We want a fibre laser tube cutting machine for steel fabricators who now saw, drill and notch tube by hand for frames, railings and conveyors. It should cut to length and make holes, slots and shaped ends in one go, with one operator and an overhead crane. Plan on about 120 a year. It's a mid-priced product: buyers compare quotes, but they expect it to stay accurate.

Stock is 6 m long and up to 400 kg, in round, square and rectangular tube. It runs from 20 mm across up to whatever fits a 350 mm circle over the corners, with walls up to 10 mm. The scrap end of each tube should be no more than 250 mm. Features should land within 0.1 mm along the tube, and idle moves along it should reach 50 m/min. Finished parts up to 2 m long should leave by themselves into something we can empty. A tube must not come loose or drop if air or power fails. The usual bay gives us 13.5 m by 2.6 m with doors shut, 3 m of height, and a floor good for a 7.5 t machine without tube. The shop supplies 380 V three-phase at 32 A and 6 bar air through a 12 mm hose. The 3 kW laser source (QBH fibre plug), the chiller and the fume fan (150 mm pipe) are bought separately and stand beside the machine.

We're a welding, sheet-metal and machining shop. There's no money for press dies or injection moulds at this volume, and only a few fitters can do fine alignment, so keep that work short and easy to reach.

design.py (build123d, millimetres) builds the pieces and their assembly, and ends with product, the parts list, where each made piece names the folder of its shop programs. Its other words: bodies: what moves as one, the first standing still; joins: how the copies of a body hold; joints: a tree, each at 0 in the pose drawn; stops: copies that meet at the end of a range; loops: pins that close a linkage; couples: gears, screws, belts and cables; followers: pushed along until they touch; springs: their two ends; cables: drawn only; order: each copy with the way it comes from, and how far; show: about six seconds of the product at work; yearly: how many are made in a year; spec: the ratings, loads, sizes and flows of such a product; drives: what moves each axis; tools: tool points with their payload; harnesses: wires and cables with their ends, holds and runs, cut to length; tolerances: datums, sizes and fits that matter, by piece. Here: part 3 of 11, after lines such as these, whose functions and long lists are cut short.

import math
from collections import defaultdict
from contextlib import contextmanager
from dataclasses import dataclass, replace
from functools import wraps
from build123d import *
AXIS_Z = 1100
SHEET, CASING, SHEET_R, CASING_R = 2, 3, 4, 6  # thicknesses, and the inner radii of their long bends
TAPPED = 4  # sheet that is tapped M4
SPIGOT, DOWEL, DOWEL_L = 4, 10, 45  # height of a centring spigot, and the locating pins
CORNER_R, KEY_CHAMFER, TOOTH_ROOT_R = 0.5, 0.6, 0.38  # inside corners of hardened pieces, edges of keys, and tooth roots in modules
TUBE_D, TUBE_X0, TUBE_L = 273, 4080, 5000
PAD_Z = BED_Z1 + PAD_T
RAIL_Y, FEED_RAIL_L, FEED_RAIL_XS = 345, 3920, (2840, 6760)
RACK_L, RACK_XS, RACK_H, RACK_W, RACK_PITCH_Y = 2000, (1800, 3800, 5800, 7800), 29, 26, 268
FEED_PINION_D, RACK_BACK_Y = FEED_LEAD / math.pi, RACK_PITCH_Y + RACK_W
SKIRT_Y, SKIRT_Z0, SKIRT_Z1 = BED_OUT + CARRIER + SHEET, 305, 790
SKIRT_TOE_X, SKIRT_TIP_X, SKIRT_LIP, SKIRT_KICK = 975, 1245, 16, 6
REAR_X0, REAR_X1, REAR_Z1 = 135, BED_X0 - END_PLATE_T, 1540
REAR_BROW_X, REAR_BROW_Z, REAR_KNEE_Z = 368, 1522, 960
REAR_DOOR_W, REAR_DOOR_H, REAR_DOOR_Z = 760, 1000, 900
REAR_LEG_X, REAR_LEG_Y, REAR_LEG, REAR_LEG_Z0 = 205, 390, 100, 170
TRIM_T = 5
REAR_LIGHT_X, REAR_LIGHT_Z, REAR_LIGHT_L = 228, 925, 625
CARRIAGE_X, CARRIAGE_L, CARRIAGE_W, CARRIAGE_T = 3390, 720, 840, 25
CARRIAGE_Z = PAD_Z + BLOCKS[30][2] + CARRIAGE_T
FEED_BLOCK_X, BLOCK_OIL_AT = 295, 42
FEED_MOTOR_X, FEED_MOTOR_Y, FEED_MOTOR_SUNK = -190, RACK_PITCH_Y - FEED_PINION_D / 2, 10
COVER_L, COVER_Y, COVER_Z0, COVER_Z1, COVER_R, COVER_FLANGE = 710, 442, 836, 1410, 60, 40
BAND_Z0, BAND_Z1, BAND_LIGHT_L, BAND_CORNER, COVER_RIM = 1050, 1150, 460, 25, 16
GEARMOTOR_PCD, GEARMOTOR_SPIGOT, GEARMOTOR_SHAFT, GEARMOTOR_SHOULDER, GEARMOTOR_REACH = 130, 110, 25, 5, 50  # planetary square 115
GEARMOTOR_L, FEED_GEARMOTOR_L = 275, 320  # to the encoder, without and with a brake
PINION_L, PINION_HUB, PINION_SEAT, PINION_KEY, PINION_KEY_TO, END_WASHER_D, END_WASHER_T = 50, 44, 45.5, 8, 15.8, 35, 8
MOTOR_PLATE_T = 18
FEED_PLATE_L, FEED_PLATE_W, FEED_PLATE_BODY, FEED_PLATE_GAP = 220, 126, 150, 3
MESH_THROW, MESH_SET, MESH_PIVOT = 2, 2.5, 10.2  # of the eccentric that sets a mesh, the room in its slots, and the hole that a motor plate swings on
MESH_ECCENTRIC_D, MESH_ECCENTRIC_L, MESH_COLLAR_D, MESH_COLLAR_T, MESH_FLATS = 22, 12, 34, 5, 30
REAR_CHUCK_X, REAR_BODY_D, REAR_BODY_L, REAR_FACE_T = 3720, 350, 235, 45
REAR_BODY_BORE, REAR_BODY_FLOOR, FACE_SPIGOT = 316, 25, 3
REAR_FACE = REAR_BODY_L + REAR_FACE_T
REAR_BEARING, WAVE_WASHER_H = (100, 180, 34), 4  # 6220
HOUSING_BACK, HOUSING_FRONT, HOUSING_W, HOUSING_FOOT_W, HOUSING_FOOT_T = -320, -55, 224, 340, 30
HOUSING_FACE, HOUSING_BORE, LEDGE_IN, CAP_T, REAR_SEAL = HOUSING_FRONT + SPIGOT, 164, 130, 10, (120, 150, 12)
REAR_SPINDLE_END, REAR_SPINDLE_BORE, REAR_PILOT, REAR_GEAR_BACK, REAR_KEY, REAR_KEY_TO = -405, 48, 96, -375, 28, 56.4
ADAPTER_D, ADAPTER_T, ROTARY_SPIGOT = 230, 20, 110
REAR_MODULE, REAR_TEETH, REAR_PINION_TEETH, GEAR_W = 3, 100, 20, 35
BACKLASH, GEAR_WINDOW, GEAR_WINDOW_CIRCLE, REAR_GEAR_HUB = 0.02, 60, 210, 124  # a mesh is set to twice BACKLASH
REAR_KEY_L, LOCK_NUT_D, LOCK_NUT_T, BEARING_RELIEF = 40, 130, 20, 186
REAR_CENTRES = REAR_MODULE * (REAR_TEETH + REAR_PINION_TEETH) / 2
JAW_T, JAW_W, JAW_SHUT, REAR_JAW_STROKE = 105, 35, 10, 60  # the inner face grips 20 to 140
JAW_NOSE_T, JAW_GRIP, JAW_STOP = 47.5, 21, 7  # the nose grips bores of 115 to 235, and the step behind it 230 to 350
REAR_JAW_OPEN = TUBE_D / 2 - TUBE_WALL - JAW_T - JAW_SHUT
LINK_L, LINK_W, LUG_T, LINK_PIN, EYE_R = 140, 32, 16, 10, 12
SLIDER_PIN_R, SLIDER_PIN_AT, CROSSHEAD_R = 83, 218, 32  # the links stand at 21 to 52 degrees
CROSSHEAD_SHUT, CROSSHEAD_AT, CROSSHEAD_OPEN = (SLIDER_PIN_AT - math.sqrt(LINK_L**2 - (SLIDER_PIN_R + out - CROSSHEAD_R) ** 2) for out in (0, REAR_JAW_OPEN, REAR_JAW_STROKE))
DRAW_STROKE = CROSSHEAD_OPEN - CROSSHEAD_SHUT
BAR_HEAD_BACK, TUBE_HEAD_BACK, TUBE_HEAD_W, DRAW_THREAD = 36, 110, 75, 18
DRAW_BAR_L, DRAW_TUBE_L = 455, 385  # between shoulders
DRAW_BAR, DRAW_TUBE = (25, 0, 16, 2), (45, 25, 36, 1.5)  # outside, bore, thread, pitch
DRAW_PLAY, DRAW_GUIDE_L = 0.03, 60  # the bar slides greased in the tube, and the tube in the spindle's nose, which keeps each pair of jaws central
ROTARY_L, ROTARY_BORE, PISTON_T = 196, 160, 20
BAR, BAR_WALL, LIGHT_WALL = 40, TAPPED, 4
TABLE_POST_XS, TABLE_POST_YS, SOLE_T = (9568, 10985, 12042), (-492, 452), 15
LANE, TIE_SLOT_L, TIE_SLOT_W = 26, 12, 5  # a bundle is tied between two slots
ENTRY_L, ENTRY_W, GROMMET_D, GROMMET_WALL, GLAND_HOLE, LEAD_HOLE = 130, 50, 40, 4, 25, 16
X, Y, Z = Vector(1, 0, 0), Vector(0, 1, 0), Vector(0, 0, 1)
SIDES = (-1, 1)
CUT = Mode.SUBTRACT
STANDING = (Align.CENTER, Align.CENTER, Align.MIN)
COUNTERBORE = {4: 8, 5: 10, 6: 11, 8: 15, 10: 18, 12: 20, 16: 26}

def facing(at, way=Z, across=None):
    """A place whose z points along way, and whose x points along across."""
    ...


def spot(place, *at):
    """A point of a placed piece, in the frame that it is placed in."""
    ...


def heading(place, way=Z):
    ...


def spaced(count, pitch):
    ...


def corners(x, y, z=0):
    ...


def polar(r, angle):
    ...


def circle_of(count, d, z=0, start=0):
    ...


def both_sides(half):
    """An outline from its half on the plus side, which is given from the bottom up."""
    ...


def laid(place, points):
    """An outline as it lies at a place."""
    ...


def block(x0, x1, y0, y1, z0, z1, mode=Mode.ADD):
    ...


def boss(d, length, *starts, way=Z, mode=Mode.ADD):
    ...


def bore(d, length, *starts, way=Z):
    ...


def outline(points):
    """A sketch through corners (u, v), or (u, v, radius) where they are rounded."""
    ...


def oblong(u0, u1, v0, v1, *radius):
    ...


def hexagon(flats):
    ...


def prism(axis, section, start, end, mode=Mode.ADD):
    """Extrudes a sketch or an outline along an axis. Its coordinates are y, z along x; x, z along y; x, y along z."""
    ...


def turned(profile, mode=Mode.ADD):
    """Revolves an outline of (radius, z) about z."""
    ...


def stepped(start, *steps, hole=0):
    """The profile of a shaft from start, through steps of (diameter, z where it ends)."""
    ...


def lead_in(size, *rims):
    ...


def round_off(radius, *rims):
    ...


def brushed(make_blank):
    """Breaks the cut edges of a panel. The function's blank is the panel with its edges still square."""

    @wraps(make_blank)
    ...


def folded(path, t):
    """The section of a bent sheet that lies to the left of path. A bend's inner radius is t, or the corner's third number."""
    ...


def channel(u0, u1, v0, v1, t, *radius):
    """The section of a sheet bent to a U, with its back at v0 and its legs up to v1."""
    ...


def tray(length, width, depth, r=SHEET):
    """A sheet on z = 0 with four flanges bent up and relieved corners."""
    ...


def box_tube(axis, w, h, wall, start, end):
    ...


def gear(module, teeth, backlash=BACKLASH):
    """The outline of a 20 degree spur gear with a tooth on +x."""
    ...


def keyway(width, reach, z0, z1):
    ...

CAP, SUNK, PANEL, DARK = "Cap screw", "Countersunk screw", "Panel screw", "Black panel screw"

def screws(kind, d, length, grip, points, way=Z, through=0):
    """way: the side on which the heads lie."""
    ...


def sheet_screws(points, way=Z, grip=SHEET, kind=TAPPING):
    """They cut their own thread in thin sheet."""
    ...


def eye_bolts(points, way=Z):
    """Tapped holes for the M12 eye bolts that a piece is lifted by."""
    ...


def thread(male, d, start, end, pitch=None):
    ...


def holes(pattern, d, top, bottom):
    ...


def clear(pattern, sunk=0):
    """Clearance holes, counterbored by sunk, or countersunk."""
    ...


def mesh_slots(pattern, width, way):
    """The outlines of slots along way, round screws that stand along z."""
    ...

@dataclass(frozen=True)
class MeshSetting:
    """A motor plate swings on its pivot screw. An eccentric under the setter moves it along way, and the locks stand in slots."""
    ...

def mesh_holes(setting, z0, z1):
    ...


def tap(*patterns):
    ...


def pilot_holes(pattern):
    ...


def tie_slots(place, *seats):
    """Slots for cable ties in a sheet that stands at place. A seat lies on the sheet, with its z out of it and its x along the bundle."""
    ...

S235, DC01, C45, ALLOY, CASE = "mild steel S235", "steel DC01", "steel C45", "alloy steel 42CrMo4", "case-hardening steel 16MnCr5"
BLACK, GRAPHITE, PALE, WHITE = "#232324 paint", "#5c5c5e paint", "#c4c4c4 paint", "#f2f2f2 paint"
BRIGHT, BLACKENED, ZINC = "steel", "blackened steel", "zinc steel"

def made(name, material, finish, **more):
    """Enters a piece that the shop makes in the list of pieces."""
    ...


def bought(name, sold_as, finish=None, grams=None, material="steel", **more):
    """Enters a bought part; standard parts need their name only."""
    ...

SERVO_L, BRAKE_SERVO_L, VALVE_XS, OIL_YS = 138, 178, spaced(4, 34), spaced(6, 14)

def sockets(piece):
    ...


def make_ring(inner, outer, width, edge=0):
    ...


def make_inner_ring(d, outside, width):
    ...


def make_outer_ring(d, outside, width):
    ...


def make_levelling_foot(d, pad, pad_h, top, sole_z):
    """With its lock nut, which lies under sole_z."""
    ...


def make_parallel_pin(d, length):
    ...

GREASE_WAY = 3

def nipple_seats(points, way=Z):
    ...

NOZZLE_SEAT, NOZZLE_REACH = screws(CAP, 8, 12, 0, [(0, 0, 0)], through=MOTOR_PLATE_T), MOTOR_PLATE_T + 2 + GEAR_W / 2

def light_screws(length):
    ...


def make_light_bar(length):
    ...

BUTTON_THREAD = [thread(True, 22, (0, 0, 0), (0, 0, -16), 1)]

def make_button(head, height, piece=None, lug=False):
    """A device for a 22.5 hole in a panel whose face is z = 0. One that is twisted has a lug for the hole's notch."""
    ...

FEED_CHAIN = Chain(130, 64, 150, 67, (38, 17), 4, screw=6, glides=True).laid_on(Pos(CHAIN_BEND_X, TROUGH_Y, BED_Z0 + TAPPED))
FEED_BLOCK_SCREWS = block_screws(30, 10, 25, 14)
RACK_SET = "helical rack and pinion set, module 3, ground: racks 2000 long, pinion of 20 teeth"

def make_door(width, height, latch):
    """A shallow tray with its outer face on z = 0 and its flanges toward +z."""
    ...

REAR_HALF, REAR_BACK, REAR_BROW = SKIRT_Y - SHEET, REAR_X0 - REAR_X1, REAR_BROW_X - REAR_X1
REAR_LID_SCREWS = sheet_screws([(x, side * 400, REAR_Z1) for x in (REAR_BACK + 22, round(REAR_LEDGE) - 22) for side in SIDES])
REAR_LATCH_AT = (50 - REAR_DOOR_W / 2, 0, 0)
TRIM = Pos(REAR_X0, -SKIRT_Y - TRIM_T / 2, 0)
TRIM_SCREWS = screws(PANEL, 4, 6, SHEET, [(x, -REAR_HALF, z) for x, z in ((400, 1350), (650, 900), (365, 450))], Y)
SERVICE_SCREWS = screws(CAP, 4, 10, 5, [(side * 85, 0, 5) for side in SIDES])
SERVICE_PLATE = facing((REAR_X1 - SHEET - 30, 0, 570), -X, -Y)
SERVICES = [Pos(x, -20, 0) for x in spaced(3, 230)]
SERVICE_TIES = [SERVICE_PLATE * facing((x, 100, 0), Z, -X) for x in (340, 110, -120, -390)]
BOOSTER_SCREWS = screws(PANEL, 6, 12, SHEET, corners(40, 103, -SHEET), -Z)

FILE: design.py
@made("Rear trim", "aluminium 5052-H32", PALE)
@brushed
def make_rear_trim():
    edge = [(REAR_X0 - 5, SKIRT_Z0, 10), (SKIRT_TOE_X, SKIRT_Z0), (SKIRT_TOE_X + 15, 335), (372, 335, 8), (675, 828, 30), (1020, 828), (940, 972, 20), (REAR_X1, 972, 30), (REAR_BROW_X, REAR_Z1, 20), (REAR_X0 - 5, REAR_Z1, 10)]
    window = [(165, 402, 10), (262, 402, 30), (582, 930, 60), (240, 1450, 30), (165, 1450, 10)]
    with BuildPart() as part:
        prism("y", [(x - REAR_X0, *rest) for x, *rest in edge], -TRIM_T / 2, TRIM_T / 2)
        prism("y", [(x - REAR_X0, *rest) for x, *rest in window], -TRIM_T / 2, TRIM_T / 2, CUT)
        tap(TRIM_SCREWS.within(TRIM))
    return part.part


REAR_LID = facing(((REAR_BACK + REAR_BROW) / 2, 0, REAR_Z1), -Z)


@made("Rear lid", DC01, PALE)
@brushed
def make_rear_lid():
    with BuildPart() as part:
        tray(REAR_BROW - REAR_BACK + 2 * SHEET + 1, 2 * SKIRT_Y, REAR_Z1 - REAR_BROW_Z)
        clear(REAR_LID_SCREWS.within(REAR_LID))
    return part.part


@made("Rear door", DC01, BLACK)
@brushed
def make_rear_door():
    return make_door(REAR_DOOR_W, REAR_DOOR_H, REAR_LATCH_AT)


@made("Rear leg", S235, BLACK)
def make_rear_leg():
    with BuildPart() as part:
        box_tube("z", REAR_LEG, REAR_LEG, LIGHT_WALL, 0, SKIRT_Z0 - REAR_LEG_Z0)
    return part.part


SOLE_THREAD = [thread(False, 16, (0, 0, 0), (0, 0, SOLE_T))]


@made("Rear sole", S235, BLACK, threads=SOLE_THREAD)
def make_rear_sole():
    half = REAR_LEG / 2 + 5
    with BuildPart() as part:
        prism("z", oblong(-half, half, -half, half, 8), 0, SOLE_T)
        bore(16, SOLE_T)
    return part.part


@bought("Tall foot", "levelling foot M16 x 200 with long lock nut, pad 110", BLACKENED, 1800, threads=[thread(True, 16, (0, 0, REAR_LEG_Z0 - SOLE_T), (0, 0, 225))])
def make_tall_foot():
    with BuildPart() as part:
        add(make_levelling_foot(16, 110, 25, 225, REAR_LEG_Z0 - SOLE_T))
        prism("z", hexagon(41), REAR_LEG_Z0 - SOLE_T - 70, REAR_LEG_Z0 - SOLE_T)
    return part.part


@bought("Rear light", "LED light bar 24 V 6 W, amber, 625 long", "#f0964b plastic", 140, "PC", threads=light_screws(REAR_LIGHT_L).threads)
def make_rear_light():
    return make_light_bar(REAR_LIGHT_L)


@bought("Clamp button", "mushroom push button 22 mm, head 60, 24 V", "black plastic", 70, "PA6", threads=BUTTON_THREAD)
def make_clamp_button():
    return make_button(60, 28, "Clamp button")


@made("Service plate", DC01, BLACK)
def make_service_plate():
    with BuildPart() as part:
        prism("x", channel(-135, 135, 0, -30, TAPPED), -430, 430)
        tap(SERVICE_SCREWS.at(*SERVICES))
        tie_slots(SERVICE_PLATE, *SERVICE_TIES)
    return part.part


@bought("Air unit", "air service unit G1/2: soft-start dump valve 24 V 3 W that vents when dead, filter, regulator with gauge, oiler, pressure switch; 10 bar", "aluminium", 1900, "aluminium")
def make_air_unit():
    with BuildPart() as part:
        block(-100, 100, -20, 20, 0, 5)
        block(-75, 75, -30, 30, 5, 75)
        boss(46, 120, (-50, -30, 40), (50, -30, 40), way=-Y)
        boss(40, 70, (0, 30, 40), way=Y)
        boss(45, 22, (0, 0, 75))
        block(-70, -36, -16, 16, 75, 100)  # coil of the dump valve
        sockets("Air unit")
        clear(SERVICE_SCREWS)
    return part.part


@bought("Air booster", "air-driven pressure booster G3/8, 1000 l/min, set to 8 bar, with regulator, silencer and two push-in fittings 12; 10 bar", "aluminium", 3900, "aluminium", threads=BOOSTER_SCREWS.threads)
def make_air_booster():
    """It hangs under the floor of the rear housing. The shop's hose plugs into its inlet."""
    with BuildPart() as part:
        boss(24, 30, *corners(40, 103))
        block(-54, 54, -118, 118, 29, 70)
        boss(100, 230, (0, -115, 80), way=Y)
        boss(36, 40, (-53, 40, 50), way=-X)  # regulator
        sockets("Air booster")
        tap(BOOSTER_SCREWS)
    return part.part


VALVE_ISLAND = "valve manifold G1/4, 24 V 8 W, with four 5/3 double-solenoid valves, vented at rest: two with pilot checks and throttles, two behind a regulator with gauge and pressure switch; two sensor sockets"


@bought("Valve island", VALVE_ISLAND, "aluminium", 2400, "aluminium")
def make_valve_island():
    """Without current its valves go to the middle, and the checks hold every cylinder. Its regulator sets the grip of one chuck."""
    with BuildPart() as part:
        block(-100, 100, -20, 20, 0, 5)
        block(-72, 72, -40, 40, 5, 50)
        for x in VALVE_XS:
            block(x - 14, x + 14, -18, 53, 50, 80)
            block(x - 11, x + 11, -40, 75, 52, 76)  # a coil at each end
        boss(10, 12, *[(x, y, 80) for x in VALVE_XS[:2] for y in (0, 35)])  # throttles of the supports
        block(VALVE_XS[2] - 14, VALVE_XS[3] + 14, -4, 40, 80, 100)
        boss(24, 22, (VALVE_XS[2], 18, 100))  # regulator
        boss(32, 12, (VALVE_XS[3] - 2, 18, 100))  # gauge
        sockets("Valve island")
        clear(SERVICE_SCREWS)
    return part.part


@bought("Oil pump", "timed lubrication pump 24 V 20 W with 2 litre tank", "#d8d2b8 plastic", 2600, "PP")
def make_oil_pump():
    with BuildPart() as part:
        block(-100, 100, -20, 20, 0, 5)
        prism("y", oblong(-75, 75, 5, 135, 12), -130, 20)
        prism("y", oblong(-60, 60, 15, 120, 8), 20, 95)
        sockets("Oil pump")
        clear(SERVICE_SCREWS)
    return part.part


# ---------------------------------------------------------------- carriage

CARRIAGE = Pos(CARRIAGE_X, 0, CARRIAGE_Z)
REAR_CHUCK = facing((REAR_CHUCK_X, 0, AXIS_Z), X)
CENTRE_H = AXIS_Z - CARRIAGE_Z
FEED_BLOCKS = [Pos(*at) for at in corners(FEED_BLOCK_X, RAIL_Y, PAD_Z - CARRIAGE_Z)]
FEED_PLATE = Pos(FEED_MOTOR_X, FEED_MOTOR_Y, 0)
FEED_MOTOR = FEED_PLATE * facing((0, 0, -FEED_MOTOR_SUNK), -Z, Y)
GEARMOTOR_SCREWS = screws(CAP, 8, 25, 12, circle_of(4, GEARMOTOR_PCD, -12, 45), -Z, MOTOR_PLATE_T)
FEED_PLATE_SCREWS = screws(CAP, 10, 40, MOTOR_PLATE_T, corners(FEED_PLATE_L / 2 - 20, 20, MOTOR_PLATE_T), through=CARRIAGE_T)
FEED_MESH = MeshSetting(
    FEED_PLATE_SCREWS.where(lambda p: p.X < 0 and p.Y < 0),
    FEED_PLATE_SCREWS.where(lambda p: p.Y > 0),
    FEED_PLATE_SCREWS.where(lambda p: p.X > 0 and p.Y < 0).raised(MESH_COLLAR_T),
    Y,
)
HOUSING_SCREWS = screws(CAP, 16, 50, HOUSING_FOOT_T, [(side * 145, HOUSING_FOOT_T - CENTRE_H, z) for side in SIDES for z in (HOUSING_BACK + 35, HOUSING_FRONT - 35)], Y)
HOUSING_DOWELS = [facing((side * 145, HOUSING_FOOT_T - CENTRE_H, (HOUSING_BACK + HOUSING_FRONT) / 2 + side * 60), -Y) for side in SIDES]
CARRIAGE_DOWELS = [spot(CARRIAGE.inverse() * REAR_CHUCK * dowel) for dowel in HOUSING_DOWELS]
CARRIAGE_EYES = eye_bolts(corners(318, 250))
END_SCREW = screws(SUNK, 10, 25, GEARMOTOR_SHOULDER + PINION_SEAT + END_WASHER_T - GEARMOTOR_REACH, [(0, 0, END_WASHER_T)])
END_WASHER = Pos(0, 0, GEARMOTOR_SHOULDER + PINION_SEAT)
COVER_FOOT_SCREWS = screws(DARK, 5, 8, SHEET, [(-18, side * 380, SHEET) for side in SIDES])
COVER_ENDS = [Rot(0, 0, turn) * Pos(COVER_L / 2, 0, 0) for turn in (0, 180)]
COVER_SCREWS = [sheet_screws([(k * (COVER_L / 2 - 22), side * COVER_Y, z - CARRIAGE_Z) for k in SIDES for z in (940, 1260)], Y * side) for side in SIDES]
BAND_SCREWS = [sheet_screws([(k * (COVER_L / 2 - 22), side * COVER_Y, BAND_Z0 - 13 - CARRIAGE_Z) for k in SIDES], Y * side, 2 * SHEET) for side in SIDES]
CHAIN_ARM, CHAIN_ARM_T, CHAIN_ARM_X0, CHAIN_ARM_X1, CHAIN_ARM_OUT, UPSTAND_H = Pos(0, 340, 0), 5, -130, 135, 165, 325
ARM_LANES = [70 - x for x in spaced(FEED_CHAIN.lanes, LANE)]
ARM_TIES = [[CHAIN_ARM * facing((x, y + CHAIN_ARM_T, z), Y, Z) for y, z in ((CHAIN_ARM_OUT, -40), (0, 175), (0, UPSTAND_H - 20))] for x in ARM_LANES]
COVER_ENTRY = facing((sum(ARM_LANES) / len(ARM_LANES), COVER_Y, 78), Y)
OIL_BLOCK, OIL_BLOCK_SCREWS = Pos(-250, -170, 0), screws(CAP, 5, 30, 22, [(0, side * 50, 22) for side in SIDES])
OIL_AT = FEED_BLOCK_X - BLOCK_OIL_AT  # over the inner wiper cap of a block; one more hole lies over the rack's teeth
OIL_PORTS = nipple_seats([(-OIL_AT, -RAIL_Y, 0), (OIL_AT, -RAIL_Y, 0), (10, RACK_PITCH_Y + 2, 0), (OIL_AT, RAIL_Y, 0), (-OIL_AT, RAIL_Y, 0)])
CHAIN_ARM_SCREWS = screws(CAP, 8, 20, CHAIN_ARM_T, [(x, 45, CHAIN_ARM_T) for x in (CHAIN_ARM_X0 + 25, CHAIN_ARM_X1 - 25)])
ROTARY = Pos(0, 0, REAR_SPINDLE_END - ADAPTER_T)
ROTARY_STAY = Pos(REAR_CHUCK_X + ROTARY.position.Z - ROTARY_L - 28 - CARRIAGE_X, 0, 0)
ROTARY_STAY_SCREWS = screws(CAP, 6, 12, CASING, [(20, side * 15, CASING) for side in SIDES])
DISTRIBUTOR_SCREW = screws(CAP, 6, 12, CASING, [(0, -62, -ROTARY_L - 28)], -Z)
GEARMOTOR = "servo gearmotor 380 V 3 kW, 9.55 N m, 3000 rpm, absolute encoder, planetary reducer 115 of 10:1"
FEED_GEARMOTOR = "servo gearmotor 380 V 3 kW, 9.55 N m, 3000 rpm, absolute encoder, spring-applied brake, planetary reducer 115 of 10:1"


def feed_plate_body(grown=0):
    u, v = FEED_PLATE_BODY / 2 + grown, FEED_PLATE_W / 2 + grown
    return oblong(-u, u, -v, v, 13 + grown)


MOTOR_WINDOW = laid(FEED_PLATE, feed_plate_body(FEED_PLATE_GAP))


@made("Carriage plate", S235, BLACK)
def make_carriage_plate():
    with BuildPart() as part:
        prism("z", oblong(-CARRIAGE_L / 2, CARRIAGE_L / 2, -CARRIAGE_W / 2, CARRIAGE_W / 2, 15), -CARRIAGE_T, 0)
        prism("z", MOTOR_WINDOW, -CARRIAGE_T, 0, CUT)
        clear(FEED_BLOCK_SCREWS.at(*FEED_BLOCKS), CARRIAGE_T)
        tap(*(pattern.at(FEED_PLATE) for pattern in FEED_MESH.patterns))
        tap(HOUSING_SCREWS.at(REAR_CHUCK).within(CARRIAGE), COVER_FOOT_SCREWS.at(*COVER_ENDS), CHAIN_ARM_SCREWS.at(CHAIN_ARM), ROTARY_STAY_SCREWS.at(ROTARY_STAY), CARRIAGE_EYES)
        tap(OIL_BLOCK_SCREWS.at(OIL_BLOCK), OIL_PORTS)
        holes(OIL_PORTS, GREASE_WAY, 0, -CARRIAGE_T)
        bore(DOWEL, HOUSING_FOOT_T + CARRIAGE_T, *CARRIAGE_DOWELS, way=-Z)
    return part.part


@made("Feed motor plate", S235, BLACKENED)
def make_feed_motor_plate():
    """Its wings lie on the carriage, and its floor hangs in the window, so that the pinion reaches the rack."""
    u, v = FEED_PLATE_L / 2, FEED_PLATE_W / 2
    with BuildPart() as part:
        prism("z", oblong(-u, u, -v, v, 8), 0, MOTOR_PLATE_T)
        prism("z", feed_plate_body(), -CARRIAGE_T, 0)
        block(2 - v, v - 2, -v, v, -FEED_MOTOR_SUNK, MOTOR_PLATE_T, CUT)
        bore(GEARMOTOR_SPIGOT, CARRIAGE_T, way=-Z)
        mesh_holes(FEED_MESH, 0, MOTOR_PLATE_T)
        tap(GEARMOTOR_SCREWS.at(FEED_MOTOR).within(FEED_PLATE))
    return part.part


@made("Mesh eccentric", C45, BLACKENED)
def make_mesh_eccentric():
    """A spanner turns it about its screw, which then clamps it by the collar. It is drawn in the middle of its range."""
    with BuildPart() as part:
        boss(MESH_COLLAR_D, MESH_COLLAR_T, (MESH_THROW, 0, 0))
        block(-MESH_COLLAR_D, MESH_COLLAR_D, -MESH_FLATS / 2, MESH_FLATS / 2, 0, MESH_COLLAR_T, Mode.INTERSECT)
        boss(MESH_ECCENTRIC_D - 0.04, MESH_ECCENTRIC_L, (MESH_THROW, 0, 0), way=-Z)
        chamfer(part.edges().sort_by(Axis.Z)[0], 1)
        bore(MESH_PIVOT, MESH_ECCENTRIC_L + MESH_COLLAR_T, (0, 0, -MESH_ECCENTRIC_L))
    return part.part


@bought("Gearmotor case", GEARMOTOR, "#303236 paint", 15700)
def make_gearmotor_case(piece="Gearmotor case", length=GEARMOTOR_L):
    with BuildPart() as part:
        boss(GEARMOTOR_SPIGOT - 0.03, 4)
        prism("z", oblong(-58, 58, -58, 58, 12), -12, 0)
        boss(112, 85, (0, 0, -12), way=-Z)
        prism("z", oblong(-65, 65, -65, 65, 14), -140, -97)
        prism("z", oblong(-64, 64, -64, 64, 28), -length, -140)
        boss(100, 40, (0, 0, -length), way=-Z)
        sockets(piece)
        bore(35.06, 44, (0, 0, 4), way=-Z)
        clear(GEARMOTOR_SCREWS)
    return part.part


@bought("Gearmotor shaft", GEARMOTOR, BRIGHT, 520, threads=END_SCREW.at(END_WASHER).threads)
def make_gearmotor_shaft():
    with BuildPart() as part:
        turned(stepped(-40, (35, GEARMOTOR_SHOULDER), (GEARMOTOR_SHAFT - 0.01, GEARMOTOR_REACH)))
        lead_in(1, (GEARMOTOR_SHAFT, GEARMOTOR_REACH))
        prism("z", oblong(0, GEARMOTOR_SHAFT / 2 + 3, -PINION_KEY / 2, PINION_KEY / 2, KEY_CHAMFER), GEARMOTOR_SHOULDER + 3, GEARMOTOR_REACH - 2)
        tap(END_SCREW.at(END_WASHER))
    return part.part


@bought("Feed gearmotor case", FEED_GEARMOTOR, "#303236 paint", 17400)
def make_feed_gearmotor_case():
    return make_gearmotor_case("Feed gearmotor case", FEED_GEARMOTOR_L)


@bought("Feed gearmotor shaft", FEED_GEARMOTOR, BRIGHT, 520, threads=END_SCREW.at(END_WASHER).threads)
def make_feed_gearmotor_shaft():
    return make_gearmotor_shaft()


@made("End washer", C45, BLACKENED)
def make_end_washer():
    """It clamps a pinion against the shoulder of a gearmotor's shaft."""
    with BuildPart() as part:
        boss(END_WASHER_D, END_WASHER_T)
        lead_in(1, (END_WASHER_D, END_WASHER_T))
        clear(END_SCREW)
    return part.part


def pinion_hub():
    """Keyed hub 25, with a recess for the end washer."""
    boss(PINION_HUB, PINION_L)
    turned(stepped(0, (GEARMOTOR_SHAFT, PINION_SEAT), (END_WASHER_D + 1, PINION_L)), CUT)
    lead_in(1, (GEARMOTOR_SHAFT, 0), (PINION_HUB, 0))
    round_off(CORNER_R, (END_WASHER_D + 1, PINION_SEAT))
    keyway(PINION_KEY, PINION_KEY_TO, 0, PINION_L)


@bought("Feed pinion", RACK_SET, BRIGHT, 620)
def make_feed_pinion():
    with BuildPart() as part:
        boss(FEED_PINION_D - 0.4, RACK_H, (0, 0, PINION_L - RACK_H))  # drawn to its pitch circle
        pinion_hub()
    return part.part

def make_cover_end(hole):
    half, top = COVER_Y - SHEET, COVER_Z1 - CARRIAGE_Z - SHEET
    with BuildPart() as part:
        prism("x", both_sides([(half - 2 * SHEET, 2 * SHEET), (half - 2 * SHEET, top, COVER_R - SHEET)]), -SHEET, 0)
        prism("z", folded([(-COVER_FLANGE, -half), (0, -half), (0, half), (-COVER_FLANGE, half)], SHEET), 10, top - COVER_R)
        prism("y", folded([(-30, 0), (0, 0), (0, 10)], SHEET), 30 - half, half - 30)
        clear(COVER_FOOT_SCREWS)
        pilot_holes((COVER_SCREWS[0] + COVER_SCREWS[1]).within(COVER_ENDS[0]))
        clear((BAND_SCREWS[0] + BAND_SCREWS[1]).within(COVER_ENDS[0]))
        if hole:
            bore(hole, SHEET, (0, 0, CENTRE_H), way=-X)
    return part.part


@made("Cover front", DC01, BLACK)
def make_cover_front():
    return make_cover_end(REAR_BODY_D + 20)


@made("Cover back", DC01, BLACK)
def make_cover_back():
    return make_cover_end(0)


def band_place(side):
    return facing((0, side * (COVER_Y - 2 * SHEET), (BAND_Z0 + BAND_Z1) / 2 - CARRIAGE_Z), Y * side, X * -side)


@made("Cover band", DC01, BLACK)
@brushed
def make_cover_band():
    half = (BAND_Z1 - BAND_Z0) / 2 + 25
    with BuildPart() as part:
        block(8 - COVER_L / 2, COVER_L / 2 - 8, -half, half, -SHEET, 0)
        clear(light_screws(BAND_LIGHT_L))
        bore(LEAD_HOLE, SHEET, way=-Z)
        pilot_holes(BAND_SCREWS[0].within(band_place(-1)))
    return part.part


@bought("Band light", "LED light bar 24 V 4 W, amber, 460 long", "#f0964b plastic", 100, "PC", threads=light_screws(BAND_LIGHT_L).threads)
def make_band_light():
    return make_light_bar(BAND_LIGHT_L)


@made("Cover cap", DC01, PALE)
@brushed
def make_cover_cap():
    with BuildPart() as part:
        prism("x", channel(-COVER_Y, COVER_Y, COVER_Z1 - CARRIAGE_Z, BAND_Z1 - CARRIAGE_Z, SHEET, COVER_R - SHEET), -COVER_L / 2, COVER_L / 2)
        prism("y", both_sides([(COVER_L / 2, BAND_Z1 - CARRIAGE_Z, BAND_CORNER), (COVER_L / 2, COVER_Z1)]), -COVER_Y, COVER_Y, Mode.INTERSECT)
        clear(COVER_SCREWS[0] + COVER_SCREWS[1])
    return part.part


@made("Cover rim", DC01, PALE)
@brushed
def make_cover_rim():
    with BuildPart() as part:
        prism("x", channel(-COVER_Y, COVER_Y, COVER_Z1 - CARRIAGE_Z, BAND_Z1 + BAND_CORNER - CARRIAGE_Z, COVER_RIM, COVER_R - COVER_RIM), 0, SHEET)
    return part.part


def cover_side_place(side):
    return Pos(0, side * (COVER_Y - SHEET / 2), 0)


def make_cover_side(far):
    with BuildPart() as part:
        prism("y", both_sides([(COVER_L / 2, COVER_Z0 - CARRIAGE_Z, 6), (COVER_L / 2, BAND_Z0 - CARRIAGE_Z, BAND_CORNER)]), -SHEET / 2, SHEET / 2)
        clear((COVER_SCREWS[0] + BAND_SCREWS[0]).within(cover_side_place(-1)))
        if far:
            block(CHAIN_ARM_X0 - 2, CHAIN_ARM_X1 + 2, -SHEET, SHEET, -100, CHAIN_ARM_T + 2, CUT)
            prism("y", oblong(ARM_LANES[-1] - 20, ARM_LANES[0] + 15, -20, COVER_ENTRY.position.Z + ENTRY_W / 2, 15), -SHEET, SHEET, CUT)
    return part.part


@made("Near cover side", DC01, PALE)
@brushed
def make_near_cover_side():
    return make_cover_side(far=False)


@made("Far cover side", DC01, PALE)
@brushed
def make_far_cover_side():
    return make_cover_side(far=True)


@made("Chain arm", S235, BLACK)
def make_chain_arm():
    """Its foot drives the chain, and its web and upstand carry the lines into the cover."""
    drop, foot_x1, tip = FEED_CHAIN.end(1).position.Z - CARRIAGE_Z, CHAIN_ARM_X0 + 85, CHAIN_ARM_OUT + FEED_CHAIN.width
    with BuildPart() as part:
        prism("x", folded([(0, UPSTAND_H), (0, 0, 6), (CHAIN_ARM_OUT, 0, 6), (CHAIN_ARM_OUT, drop, 6), (tip, drop)], CHAIN_ARM_T), CHAIN_ARM_X0, CHAIN_ARM_X1)
        prism("y", [(foot_x1, drop), (CHAIN_ARM_X1, drop), (CHAIN_ARM_X1, -70), (0, -70, 20), (foot_x1, drop + 50, 20)], 0, tip, CUT)
        prism("y", [(CHAIN_ARM_X0, 35), (5, 35, 20), (5, UPSTAND_H), (CHAIN_ARM_X0, UPSTAND_H)], 0, CHAIN_ARM_T, CUT)
        tie_slots(CHAIN_ARM, *[seat for lane in ARM_TIES for seat in lane])
        clear(CHAIN_ARM_SCREWS)
        tap(FEED_CHAIN.screws(1).within(CARRIAGE * CHAIN_ARM))
    return part.part


@bought("Oil distributor", "metering oil distributor with six outlets for tube 4", "brass", 300, "brass")
def make_oil_distributor():
    with BuildPart() as part:
        prism("z", oblong(-10, 10, -61, 61, 2), 0, 22)
        sockets("Oil distributor")
        clear(OIL_BLOCK_SCREWS)
    return part.part


# ---------------------------------------------------------------- rear chuck

CAP_SCREWS = screws(CAP, 8, 25, CAP_T, circle_of(4, 200, HOUSING_FACE + CAP_T, 45))
HOUSING_EYE = eye_bolts([(0, HOUSING_W / 2 + 8, (HOUSING_BACK + HOUSING_FACE) / 2)], Y)
REAR_MESH = MeshSetting(
    *(screws(CAP, 10, 25, 7, [(-88, y, HOUSING_BACK - 7)], -Z) for y in (88, -88)),  # a key reaches both through the gear's windows
    screws(CAP, 10, 40, MOTOR_PLATE_T, [(-90, -150, HOUSING_BACK - MOTOR_PLATE_T)], -Z).raised(MESH_COLLAR_T),
    X,
)
REAR_HEAD_SLOTS = mesh_slots(REAR_MESH.pivot + REAR_MESH.locks, COUNTERBORE[REAR_MESH.locks.d], REAR_MESH.way)
ADAPTER_SCREWS = screws(CAP, 8, 20, 7.5, circle_of(4, 74, REAR_SPINDLE_END - 7.5, 45), -Z)
ROTARY_SCREWS = screws(CAP, 8, 25, 12, circle_of(4, ADAPTER_D - 20, -12), -Z, ADAPTER_T)
NOSE_FLANGE_D, NOSE_FLANGE_T, NOSE_BORE, NOSE_BORE_L, NOSE_SPIGOT = 220, 30, 96, 44, 140
NOSE_SCREWS = screws(CAP, 12, 45, REAR_BODY_FLOOR, circle_of(6, 180, REAR_BODY_FLOOR, 15), through=NOSE_FLANGE_T)
FACE_SCREWS = screws(CAP, 8, 35, 20, [(*polar(166, quarter + side * 20), REAR_BODY_L + 20) for quarter in range(0, 360, 90) for side in SIDES])
JAW_SCREWS = screws(CAP, 10, 60, 45, [(r, 0, 47) for r in (40, 96)])
REAR_MOTOR = facing((-REAR_CENTRES, 0, HOUSING_BACK), -Z, -X)
REAR_NOZZLE = facing((-144, 72, HOUSING_BACK), Z, -Y)
SLIDER_NECK, SLIDER_HEAD, SLIDER_LIP, SLIDER_DEPTH = 36, 50, 12, 26  # the slider alone is guided; the jaw's narrower tongue runs clear of the slot
ROTARY_CYLINDER = f"rotary double-piston air cylinder {ROTARY_BORE} x {DRAW_STROKE:.0f} with a pilot check valve on each chamber and four-way distributor, 8 bar"


def housing_section(stock=0):
    """The outline of the spindle housing, with draft from its sole. stock lies under the sole and on the feet."""
    half, draft, sole, ledge, arch = HOUSING_W / 2, math.tan(math.radians(1.25)), -CENTRE_H - stock, HOUSING_FOOT_T - CENTRE_H + stock, -HOUSING_W / 2
    feet = [(HOUSING_FOOT_W / 2 - draft * (y + CENTRE_H), y) for y in (sole, ledge)]
    root = [(LEDGE_IN + stock, ledge), (LEDGE_IN, ledge - stock)] if stock else []
    return both_sides([(70, arch, 20), (70 + 2 * draft * (arch - sole), sole), *feet, *root, (half - draft * (ledge - stock), ledge - stock, 12), (half - draft * half, half, 25)])


def eye_boss(stock=0):
    x, top, z = HOUSING_EYE.seats[0].position
    height = top + stock - HOUSING_W / 2
    profile = [(0, -2), (30, -2), (30, 0), (22, 0, 4), (22 - height / 4, height), (0, height)]
    revolve(Pos(x, HOUSING_W / 2, z) * outline(profile), Axis((x, 0, z), Y))


@made("Spindle housing", "cast iron GJL-300", BLACK)
def make_spindle_housing():
    """The front bearing is held by the cap, and the rear one floats on a wave washer."""
    _, seat, width = REAR_BEARING
    with BuildPart() as part:
        prism("z", housing_section(), HOUSING_BACK, HOUSING_FACE)
        eye_boss()
        turned(stepped(HOUSING_BACK, (seat, HOUSING_BACK + width + WAVE_WASHER_H), (HOUSING_BORE, HOUSING_FRONT - width), (seat, HOUSING_FACE)), CUT)  # housing seats 6220
        clear(HOUSING_SCREWS)
        bore(DOWEL, HOUSING_FOOT_T, *map(spot, HOUSING_DOWELS), way=-Y)
        tap(CAP_SCREWS, *REAR_MESH.patterns, HOUSING_EYE)
    return part.part


SEAL_AT = HOUSING_FACE + 1


@made("Bearing cap", C45, BLACKENED)
def make_bearing_cap():
    (_, seat, _), (land, seal, width) = REAR_BEARING, REAR_SEAL
    nose = SEAL_AT + width + 1
    with BuildPart() as part:
        turned(stepped(HOUSING_FRONT, (seat - 0.05, HOUSING_FACE), (218, HOUSING_FACE + CAP_T), (seal + 20, nose)))
        turned(stepped(HOUSING_FRONT, (HOUSING_BORE, HOUSING_FRONT + 2), (land + 10, SEAL_AT), (seal, nose)), CUT)
        lead_in(1, (seat, HOUSING_FRONT), (218, HOUSING_FACE + CAP_T), (seal + 20, nose), (seal, nose))
        clear(CAP_SCREWS)
    return part.part


@bought("Spindle seal", "radial shaft seal DIN 3760 A 120 x 150 x 12, NBR", "black rubber", 110, "rubber NBR")
def make_spindle_seal():
    lip, rim, width = REAR_SEAL[0] / 2, REAR_SEAL[1] / 2 + 0.15, REAR_SEAL[2]
    with BuildPart() as part:
        turned([(rim, 0), (rim, width), (lip + 2, width), (lip + 2, 7), (lip - 0.3, 3), (lip + 1.5, 1), (lip + 5, 1), (lip + 5, width - 3), (rim - 3, width - 3), (rim - 3, 0)])
    return part.part


SEALED_BEARING = "deep groove ball bearing 6220-2RS, 100 x 180 x 34, sealed and greased for life"


@bought("Rear bearing inner", SEALED_BEARING, BRIGHT, 1150)
def make_rear_bearing_inner():
    return make_inner_ring(*REAR_BEARING)


@bought("Rear bearing outer", SEALED_BEARING, BRIGHT, 2100)
def make_rear_bearing_outer():
    return make_outer_ring(*REAR_BEARING)


@bought("Wave washer", "bearing preload wave washer 166 x 179.8, 9 high when free, 1200 N at 4", BLACKENED, 30, "spring steel")
def make_wave_washer():
    return make_ring(HOUSING_BORE + 2, REAR_BEARING[1] - 0.2, WAVE_WASHER_H)  # its waves are not drawn


SPINDLE_KEY, SPINDLE_KEY_FLOOR = oblong(-REAR_KEY / 2, REAR_KEY / 2, REAR_GEAR_BACK, REAR_GEAR_BACK + REAR_KEY_L), 40
SPINDLE_KEY_SEAT = oblong(-REAR_KEY / 2, REAR_KEY / 2, REAR_GEAR_BACK - 11, REAR_GEAR_BACK + REAR_KEY_L + 11, 11)


def spindle_key(section, mode):
    """Returns the edges round its sole and its top."""
    faces_at = SPINDLE_KEY_FLOOR, SPINDLE_KEY_FLOOR + 16
    prism("x", section, *faces_at, mode)
    return [edge for face in faces().filter_by(Plane.YZ) if round(face.center().X) in faces_at for edge in face.edges()]


@made("Rear spindle", C45, BRIGHT, threads=[thread(True, 100, (0, 0, REAR_SPINDLE_END + SPIGOT + 1), (0, 0, REAR_GEAR_BACK), 2)])
def make_rear_spindle():
    """Its bore narrows through a cone to the guide of the draw tube."""
    (d, _, width), pilot, nose = REAR_BEARING, REAR_SPINDLE_END + SPIGOT + 1, 6
    guide, guide_back = DRAW_TUBE[0], nose - NOSE_BORE_L - DRAW_GUIDE_L
    tail = (REAR_PILOT - 0.03, pilot), (d, REAR_GEAR_BACK), (d - 3, REAR_GEAR_BACK + 4)
    seats = (d + 0.02, HOUSING_BACK + width + 6), (d - 0.6, HOUSING_FRONT - width - 6), (d + 0.02, HOUSING_FRONT - 3), (d - 2, HOUSING_FRONT)  # shaft seats 6220; the rear one also takes the gear, and both go on warm
    with BuildPart() as part:
        turned(stepped(REAR_SPINDLE_END, *tail, *seats, (REAR_SEAL[0], -NOSE_FLANGE_T), (NOSE_FLANGE_D, 0), (NOSE_SPIGOT - 0.03, nose), hole=guide))
        turned([(0, REAR_SPINDLE_END), (REAR_SPINDLE_BORE / 2, REAR_SPINDLE_END), (REAR_SPINDLE_BORE / 2, guide_back - 5), (guide / 2, guide_back), (0, guide_back)], CUT)
        bore(NOSE_BORE, NOSE_BORE_L, (0, 0, nose), way=-Z)
        lead_in(1, (REAR_PILOT, REAR_SPINDLE_END), (REAR_SEAL[0], HOUSING_FRONT), (NOSE_FLANGE_D, -NOSE_FLANGE_T), (NOSE_FLANGE_D, 0), (NOSE_SPIGOT, nose), (NOSE_BORE, nose))
        lead_in(1.5, (d, pilot))
        round_off(3, (REAR_SEAL[0], -NOSE_FLANGE_T), (NOSE_BORE, nose - NOSE_BORE_L))
        round_off(0.8, (NOSE_SPIGOT, 0), (d - 3, REAR_GEAR_BACK), (d - 3, REAR_GEAR_BACK + 4), (d - 2, HOUSING_FRONT - 3), (d - 2, HOUSING_FRONT))
        fillet(spindle_key(SPINDLE_KEY_SEAT, CUT), CORNER_R)
        tap(NOSE_SCREWS, ADAPTER_SCREWS)
    return part.part


@bought("Spindle key", "parallel key DIN 6885 B 28 x 16 x 40", BRIGHT, 140)
def make_spindle_key():
    with BuildPart() as part:
        chamfer(spindle_key(SPINDLE_KEY, Mode.ADD), KEY_CHAMFER)
    return part.part


@made("Bearing spacer", C45, BRIGHT)
def make_bearing_spacer():
    with BuildPart() as part:
        turned(oblong(REAR_BEARING[0] / 2 + 0.1, 58, 0, HOUSING_FRONT - HOUSING_BACK - 2 * REAR_BEARING[2]))
        chamfer(part.edges().filter_by(GeomType.CIRCLE), 1)
    return part.part


@made("Rear gear", ALLOY, BRIGHT)
def make_rear_gear():
    hub = HOUSING_BACK - REAR_GEAR_BACK
    with BuildPart() as part:
        prism("z", gear(REAR_MODULE, REAR_TEETH), 0, GEAR_W)
        boss(REAR_GEAR_HUB, hub)
        bore(REAR_BEARING[0], hub)
        lead_in(1, (REAR_BEARING[0], 0), (REAR_BEARING[0], hub), (REAR_GEAR_HUB, hub))
        round_off(3, (REAR_GEAR_HUB, GEAR_W))
        keyway(REAR_KEY, REAR_KEY_TO, 0, hub)
        bore(GEAR_WINDOW, GEAR_W, *circle_of(8, GEAR_WINDOW_CIRCLE))
    return part.part


def make_pinion(module, teeth):
    with BuildPart() as part:
        prism("z", Rot(0, 0, 180 / teeth) * gear(module, teeth), PINION_L - GEAR_W, PINION_L)
        pinion_hub()
        round_off(1.5, (PINION_HUB, PINION_L - GEAR_W))
    return part.part


@made("Rear pinion", ALLOY, BRIGHT)
def make_rear_pinion():
    return make_pinion(REAR_MODULE, REAR_PINION_TEETH)


@bought("Rear lock nut", "lock nut KMK 20, M100 x 2, with threaded locking insert and grub screw", BLACKENED, 800, threads=[thread(False, 100, (0, 0, 0), (0, 0, LOCK_NUT_T), 2)])
def make_rear_lock_nut():
    """The grub screw in its rim presses the insert on the spindle's thread. Both are drawn in one with it"""
    grub = Rot(0, 0, 135) * facing((LOCK_NUT_D / 2, 0, LOCK_NUT_T / 2), -X)
    with BuildPart() as part:
        turned(oblong(REAR_BEARING[0] / 2, LOCK_NUT_D / 2, 0, LOCK_NUT_T))
        with PolarLocations(LOCK_NUT_D / 2, 4):
            Box(10, 12, LOCK_NUT_T, align=STANDING, mode=CUT)
        bore(10, 1, spot(grub), way=heading(grub))
        extrude(grub * outline(hexagon(5)), amount=6, mode=CUT)
    return part.part


@made("Rear motor plate", S235, BLACKENED)
def make_rear_motor_plate():
    """It is cut back round the rear bearing, whose outer ring floats."""
    face = HOUSING_BACK - MOTOR_PLATE_T
    with BuildPart() as part:
        prism("z", [(-70, -172, 8), (-70, 112, 8), (-REAR_CENTRES - 68, 68, 12), (-REAR_CENTRES - 68, -68, 12), (-112, -172, 8)], face, HOUSING_BACK)
        bore(BEARING_RELIEF, MOTOR_PLATE_T, (0, 0, face))
        bore(GEARMOTOR_SPIGOT, MOTOR_PLATE_T, spot(REAR_MOTOR), way=-Z)
        mesh_holes(REAR_MESH, face, HOUSING_BACK)
        for slot in REAR_HEAD_SLOTS:
            prism("z", slot, face, HOUSING_BACK - REAR_MESH.locks.grip, CUT)
        tap(NOZZLE_SEAT.at(REAR_NOZZLE))
        tap(GEARMOTOR_SCREWS.at(REAR_MOTOR))
    return part.part


@made("Cylinder adapter", C45, BLACKENED)
def make_cylinder_adapter():
    collar = ADAPTER_T + SPIGOT
    with BuildPart() as part:
        turned(stepped(0, (ADAPTER_D, ADAPTER_T), (REAR_PILOT + 20, collar)))
        turned(stepped(0, (ROTARY_SPIGOT, SPIGOT), (REAR_SPINDLE_BORE, ADAPTER_T), (REAR_PILOT, collar)), CUT)
        lead_in(1, (ADAPTER_D, 0), (ADAPTER_D, ADAPTER_T), (ROTARY_SPIGOT, 0), (REAR_PILOT, collar))
        clear(ADAPTER_SCREWS.within(ROTARY), ADAPTER_T)
        tap(ROTARY_SCREWS)
    return part.part


CHAMBER_L = PISTON_T + DRAW_STROKE
CHAMBER_FRONTS = (-12, -104)  # of the draw tube's piston and of the draw bar's


@bought("Rotary cylinder", ROTARY_CYLINDER, "aluminium", 11500, "aluminium")
def make_rotary_cylinder():
    with BuildPart() as part:
        turned(stepped(-ROTARY_L - 56, (56, -ROTARY_L - 52), (45, -ROTARY_L), (ROTARY_BORE + 30, -12), (ADAPTER_D, 0), (ROTARY_SPIGOT - 0.03, SPIGOT - 0.5)))
        bore(ROTARY_BORE, CHAMBER_L, *[(0, 0, z) for z in CHAMBER_FRONTS], way=-Z)
        bore(45.1, 13 + SPIGOT, (0, 0, SPIGOT), way=-Z)
        bore(24.1, 110, way=-Z)
        clear(ROTARY_SCREWS)
    return part.part


@bought("Air distributor", ROTARY_CYLINDER, "aluminium", 900, "aluminium", threads=DISTRIBUTOR_SCREW.threads)
def make_air_distributor():
    with BuildPart() as part:
        boss(86, 51.8, (0, 0, -ROTARY_L - 51.9))
        block(-9, 9, -72, 0, CASING - ROTARY_L - 28, -ROTARY_L - 12)
        tap(DISTRIBUTOR_SCREW)
        sockets("Air distributor")
        bore(45.06, 60, (0, 0, -ROTARY_L), way=-Z)
    return part.part


def piston_front(chamber, head_back, rod_l):
    """Where a piston's front face lies behind the end of its rod."""
    return ROTARY.position.Z + CHAMBER_FRONTS[chamber] - (CROSSHEAD_OPEN - head_back - rod_l)


@bought("Tube piston", ROTARY_CYLINDER, BRIGHT, 2300, threads=[thread(False, 36, (0, 0, 0), (0, 0, -DRAW_THREAD - 2), 1.5)])
def make_tube_piston():
    front = piston_front(0, TUBE_HEAD_BACK, DRAW_TUBE_L)
    with BuildPart() as part:
        turned(stepped(front - PISTON_T, (ROTARY_BORE - 0.1, front), (45, 0), hole=26))
        bore(36, DRAW_THREAD + 2, way=-Z)
    return part.part


@bought("Bar piston", ROTARY_CYLINDER, BRIGHT, 2200, threads=[thread(False, 16, (0, 0, 0), (0, 0, -DRAW_THREAD - 4))])
def make_bar_piston():
    front = piston_front(1, BAR_HEAD_BACK, DRAW_BAR_L)
    with BuildPart() as part:
        turned(stepped(front - PISTON_T, (ROTARY_BORE - 0.1, front), (24, 0)))
        bore(16, DRAW_THREAD + 4, way=-Z)
    return part.part


def draw_threads(length, d, pitch):
    return [thread(True, d, (0, 0, 2 * pitch), (0, 0, DRAW_THREAD), pitch), thread(True, d, (0, 0, -length - 2 * pitch), (0, 0, -length - DRAW_THREAD), pitch)]


def make_draw_rod(length, outside, hole, d, pitch):
    """Each thread has a relief at its shoulder."""
    end, neck = -length - DRAW_THREAD, d - 1.5 * pitch
    with BuildPart() as part:
        turned(stepped(end, (d, -length - 2 * pitch), (neck, -length), (outside - DRAW_PLAY, 0), (neck, 2 * pitch), (d, DRAW_THREAD), hole=hole))
        lead_in(0.7 * pitch, (d, end), (d, DRAW_THREAD))
        lead_in(0.5, (outside, -length), (outside, 0))
    return part.part


@made("Draw bar", C45, BRIGHT, threads=draw_threads(DRAW_BAR_L, *DRAW_BAR[2:]))
def make_draw_bar():
    return make_draw_rod(DRAW_BAR_L, *DRAW_BAR)


@made("Draw tube", C45, BRIGHT, threads=draw_threads(DRAW_TUBE_L, *DRAW_TUBE[2:]))
def make_draw_tube():
    return make_draw_rod(DRAW_TUBE_L, *DRAW_TUBE)


LINK_PIN_SEAT, LINK_EYE = LINK_PIN - 0.02, LINK_PIN + 0.05


def crosshead_pin_holes():
    bore(LINK_PIN_SEAT, LUG_T, *[(side * CROSSHEAD_R, -LUG_T / 2, 0) for side in SIDES], way=Y)


@made("Bar crosshead", C45, BLACKENED, threads=[thread(False, 16, (0, 0, -BAR_HEAD_BACK), (0, 0, DRAW_THREAD + 3 - BAR_HEAD_BACK))])
def make_bar_crosshead():
    reach = CROSSHEAD_R + EYE_R
    with BuildPart() as part:
        prism("y", both_sides([(15, -BAR_HEAD_BACK), (reach, -EYE_R, 8), (reach, EYE_R, EYE_R)]), -LUG_T / 2, LUG_T / 2)
        block(-15, 15, -15, 15, -BAR_HEAD_BACK, -6)
        bore(DRAW_BAR[2], DRAW_THREAD + 6, (0, 0, -BAR_HEAD_BACK))
        crosshead_pin_holes()
    return part.part


@made("Tube crosshead", C45, BLACKENED, threads=[thread(False, 36, (0, 0, -TUBE_HEAD_BACK), (0, 0, 24 - TUBE_HEAD_BACK), 1.5)])
def make_tube_crosshead():
    reach, base = CROSSHEAD_R + EYE_R, 24 - TUBE_HEAD_BACK
    with BuildPart() as part:
        prism("y", both_sides([(reach, -TUBE_HEAD_BACK, 6), (reach, EYE_R, EYE_R), (19, EYE_R, EYE_R), (19, base, 8.5)]), -LINK_W / 2, LINK_W / 2)
        for side in SIDES:
            block(-reach, reach, side * LUG_T / 2, side * LINK_W, -EYE_R - 4, EYE_R, CUT)
        block(-26, 26, -TUBE_HEAD_W / 2, TUBE_HEAD_W / 2, -TUBE_HEAD_BACK, base)
        bore(DRAW_TUBE[2], TUBE_HEAD_BACK, way=-Z)
        crosshead_pin_holes()
    return part.part


@made("Jaw link", C45, BLACKENED)
def make_jaw_link():
    with BuildPart() as part:
        with BuildSketch(Plane.XZ):
            with Locations((0, -LINK_L / 2)):
                SlotCenterToCenter(LINK_L, 2 * EYE_R, rotation=90)
        extrude(amount=LINK_W / 2, both=True)
        for z in (0, -LINK_L):
            prism("x", oblong(-LUG_T / 2 - 0.2, LUG_T / 2 + 0.2, z - 23, z + 23, 5.5), -EYE_R, EYE_R, CUT)
            bore(LINK_EYE, LINK_W, (0, -LINK_W / 2, z), way=Y)
    return part.part


@bought("Link pin", f"ISO2338 {LINK_PIN}x{LINK_W}")
def make_link_pin():
    return make_parallel_pin(LINK_PIN, LINK_W)


QUARTERS = [Rot(0, 0, turn) for turn in (0, 180, 90, 270)]
PIN_WAY, PIN_WAYS = 14, [quarter * facing((SLIDER_PIN_R + REAR_JAW_OPEN, 0, SLIDER_PIN_AT), -Y) for quarter in QUARTERS]
FACE_NIPPLES, FACE_GREASE_DEPTH = nipple_seats([(100, SLIDER_HEAD / 2 - 2, 0)]).at(*QUARTERS), SLIDER_LIP + 1
LUG_WINDOWS = [laid(quarter, oblong(30, REAR_BODY_D / 2 + 10, -LUG_T / 2 - 1, LUG_T / 2 + 1, 8.5)) for quarter in QUARTERS]


@made("Rear chuck body", C45, BLACKENED)
def make_rear_chuck_body():
    with BuildPart() as part:
        boss(REAR_BODY_D, REAR_BODY_L)
        turned(stepped(0, (NOSE_SPIGOT, 7), (NOSE_BORE, REAR_BODY_FLOOR), (REAR_BODY_BORE, REAR_BODY_L)), CUT)
        lead_in(1, (NOSE_SPIGOT, 0), (REAR_BODY_D, 0), (REAR_BODY_BORE, REAR_BODY_L))
        for place in PIN_WAYS:  # ways in for the link pins
            bore(PIN_WAY, REAR_BODY_D, spot(place), way=heading(place))
        clear(NOSE_SCREWS)
        tap(FACE_SCREWS)
    return part.part


def tee(neck, head, lip, depth, play=0):
    """The section of a T-slot under z = 0, or with play, of what slides in it."""
    return both_sides([(head / 2 - 5 * play, play - depth), (head / 2 - 5 * play, -lip - play), (neck / 2 - play, -lip - play), (neck / 2 - play, 2)])


@made("Rear chuck face", C45, BLACKENED)
def make_rear_chuck_face():
    r, back = REAR_BODY_D / 2, -REAR_FACE_T - FACE_SPIGOT
    with BuildPart() as part:
        turned(stepped(back, (REAR_BODY_BORE - 0.1, -REAR_FACE_T), (REAR_BODY_D, 0)))
        lead_in(0.5, (REAR_BODY_BORE, back), (REAR_BODY_D, 0))
        for axis in "xy":
            prism(axis, tee(SLIDER_NECK, SLIDER_HEAD, SLIDER_LIP, SLIDER_DEPTH), -r, r, CUT)
        for window in LUG_WINDOWS:
            prism("z", window, back, 0, CUT)
        tap(FACE_NIPPLES)
        holes(FACE_NIPPLES, GREASE_WAY, 0, -FACE_GREASE_DEPTH)
        clear(FACE_SCREWS.within(Pos(0, 0, REAR_FACE)), REAR_FACE_T)
    return part.part


TONGUE_R, TONGUE_W, TONGUE_H, TONGUE_LEAD_IN, TONGUE_PLAY, SLIDE_PLAY, RELIEF_W, RELIEF_NECK = 60, 12, 4, 0.8, 0.07, 0.04, 3, SLIDER_NECK - 2
JAW_SHOULDER, JAW_BEVEL, TOOTH_PITCH, TOOTH_GAP = TUBE_X0 - REAR_CHUCK_X - REAR_FACE, 9, 7, 4
JAW_STEPS, JAW_TIP = ((JAW_SHUT + JAW_T, JAW_SHOULDER), (JAW_SHUT + JAW_NOSE_T, JAW_SHOULDER + JAW_GRIP)), JAW_SHOULDER + 2 * JAW_GRIP  # radius and shoulder
JAW_TEETH = {JAW_SHUT: range(JAW_SHOULDER + TOOTH_PITCH, JAW_TIP, TOOTH_PITCH), **{r: range(z + TOOTH_PITCH, z + JAW_GRIP, TOOTH_PITCH) for r, z in JAW_STEPS}}
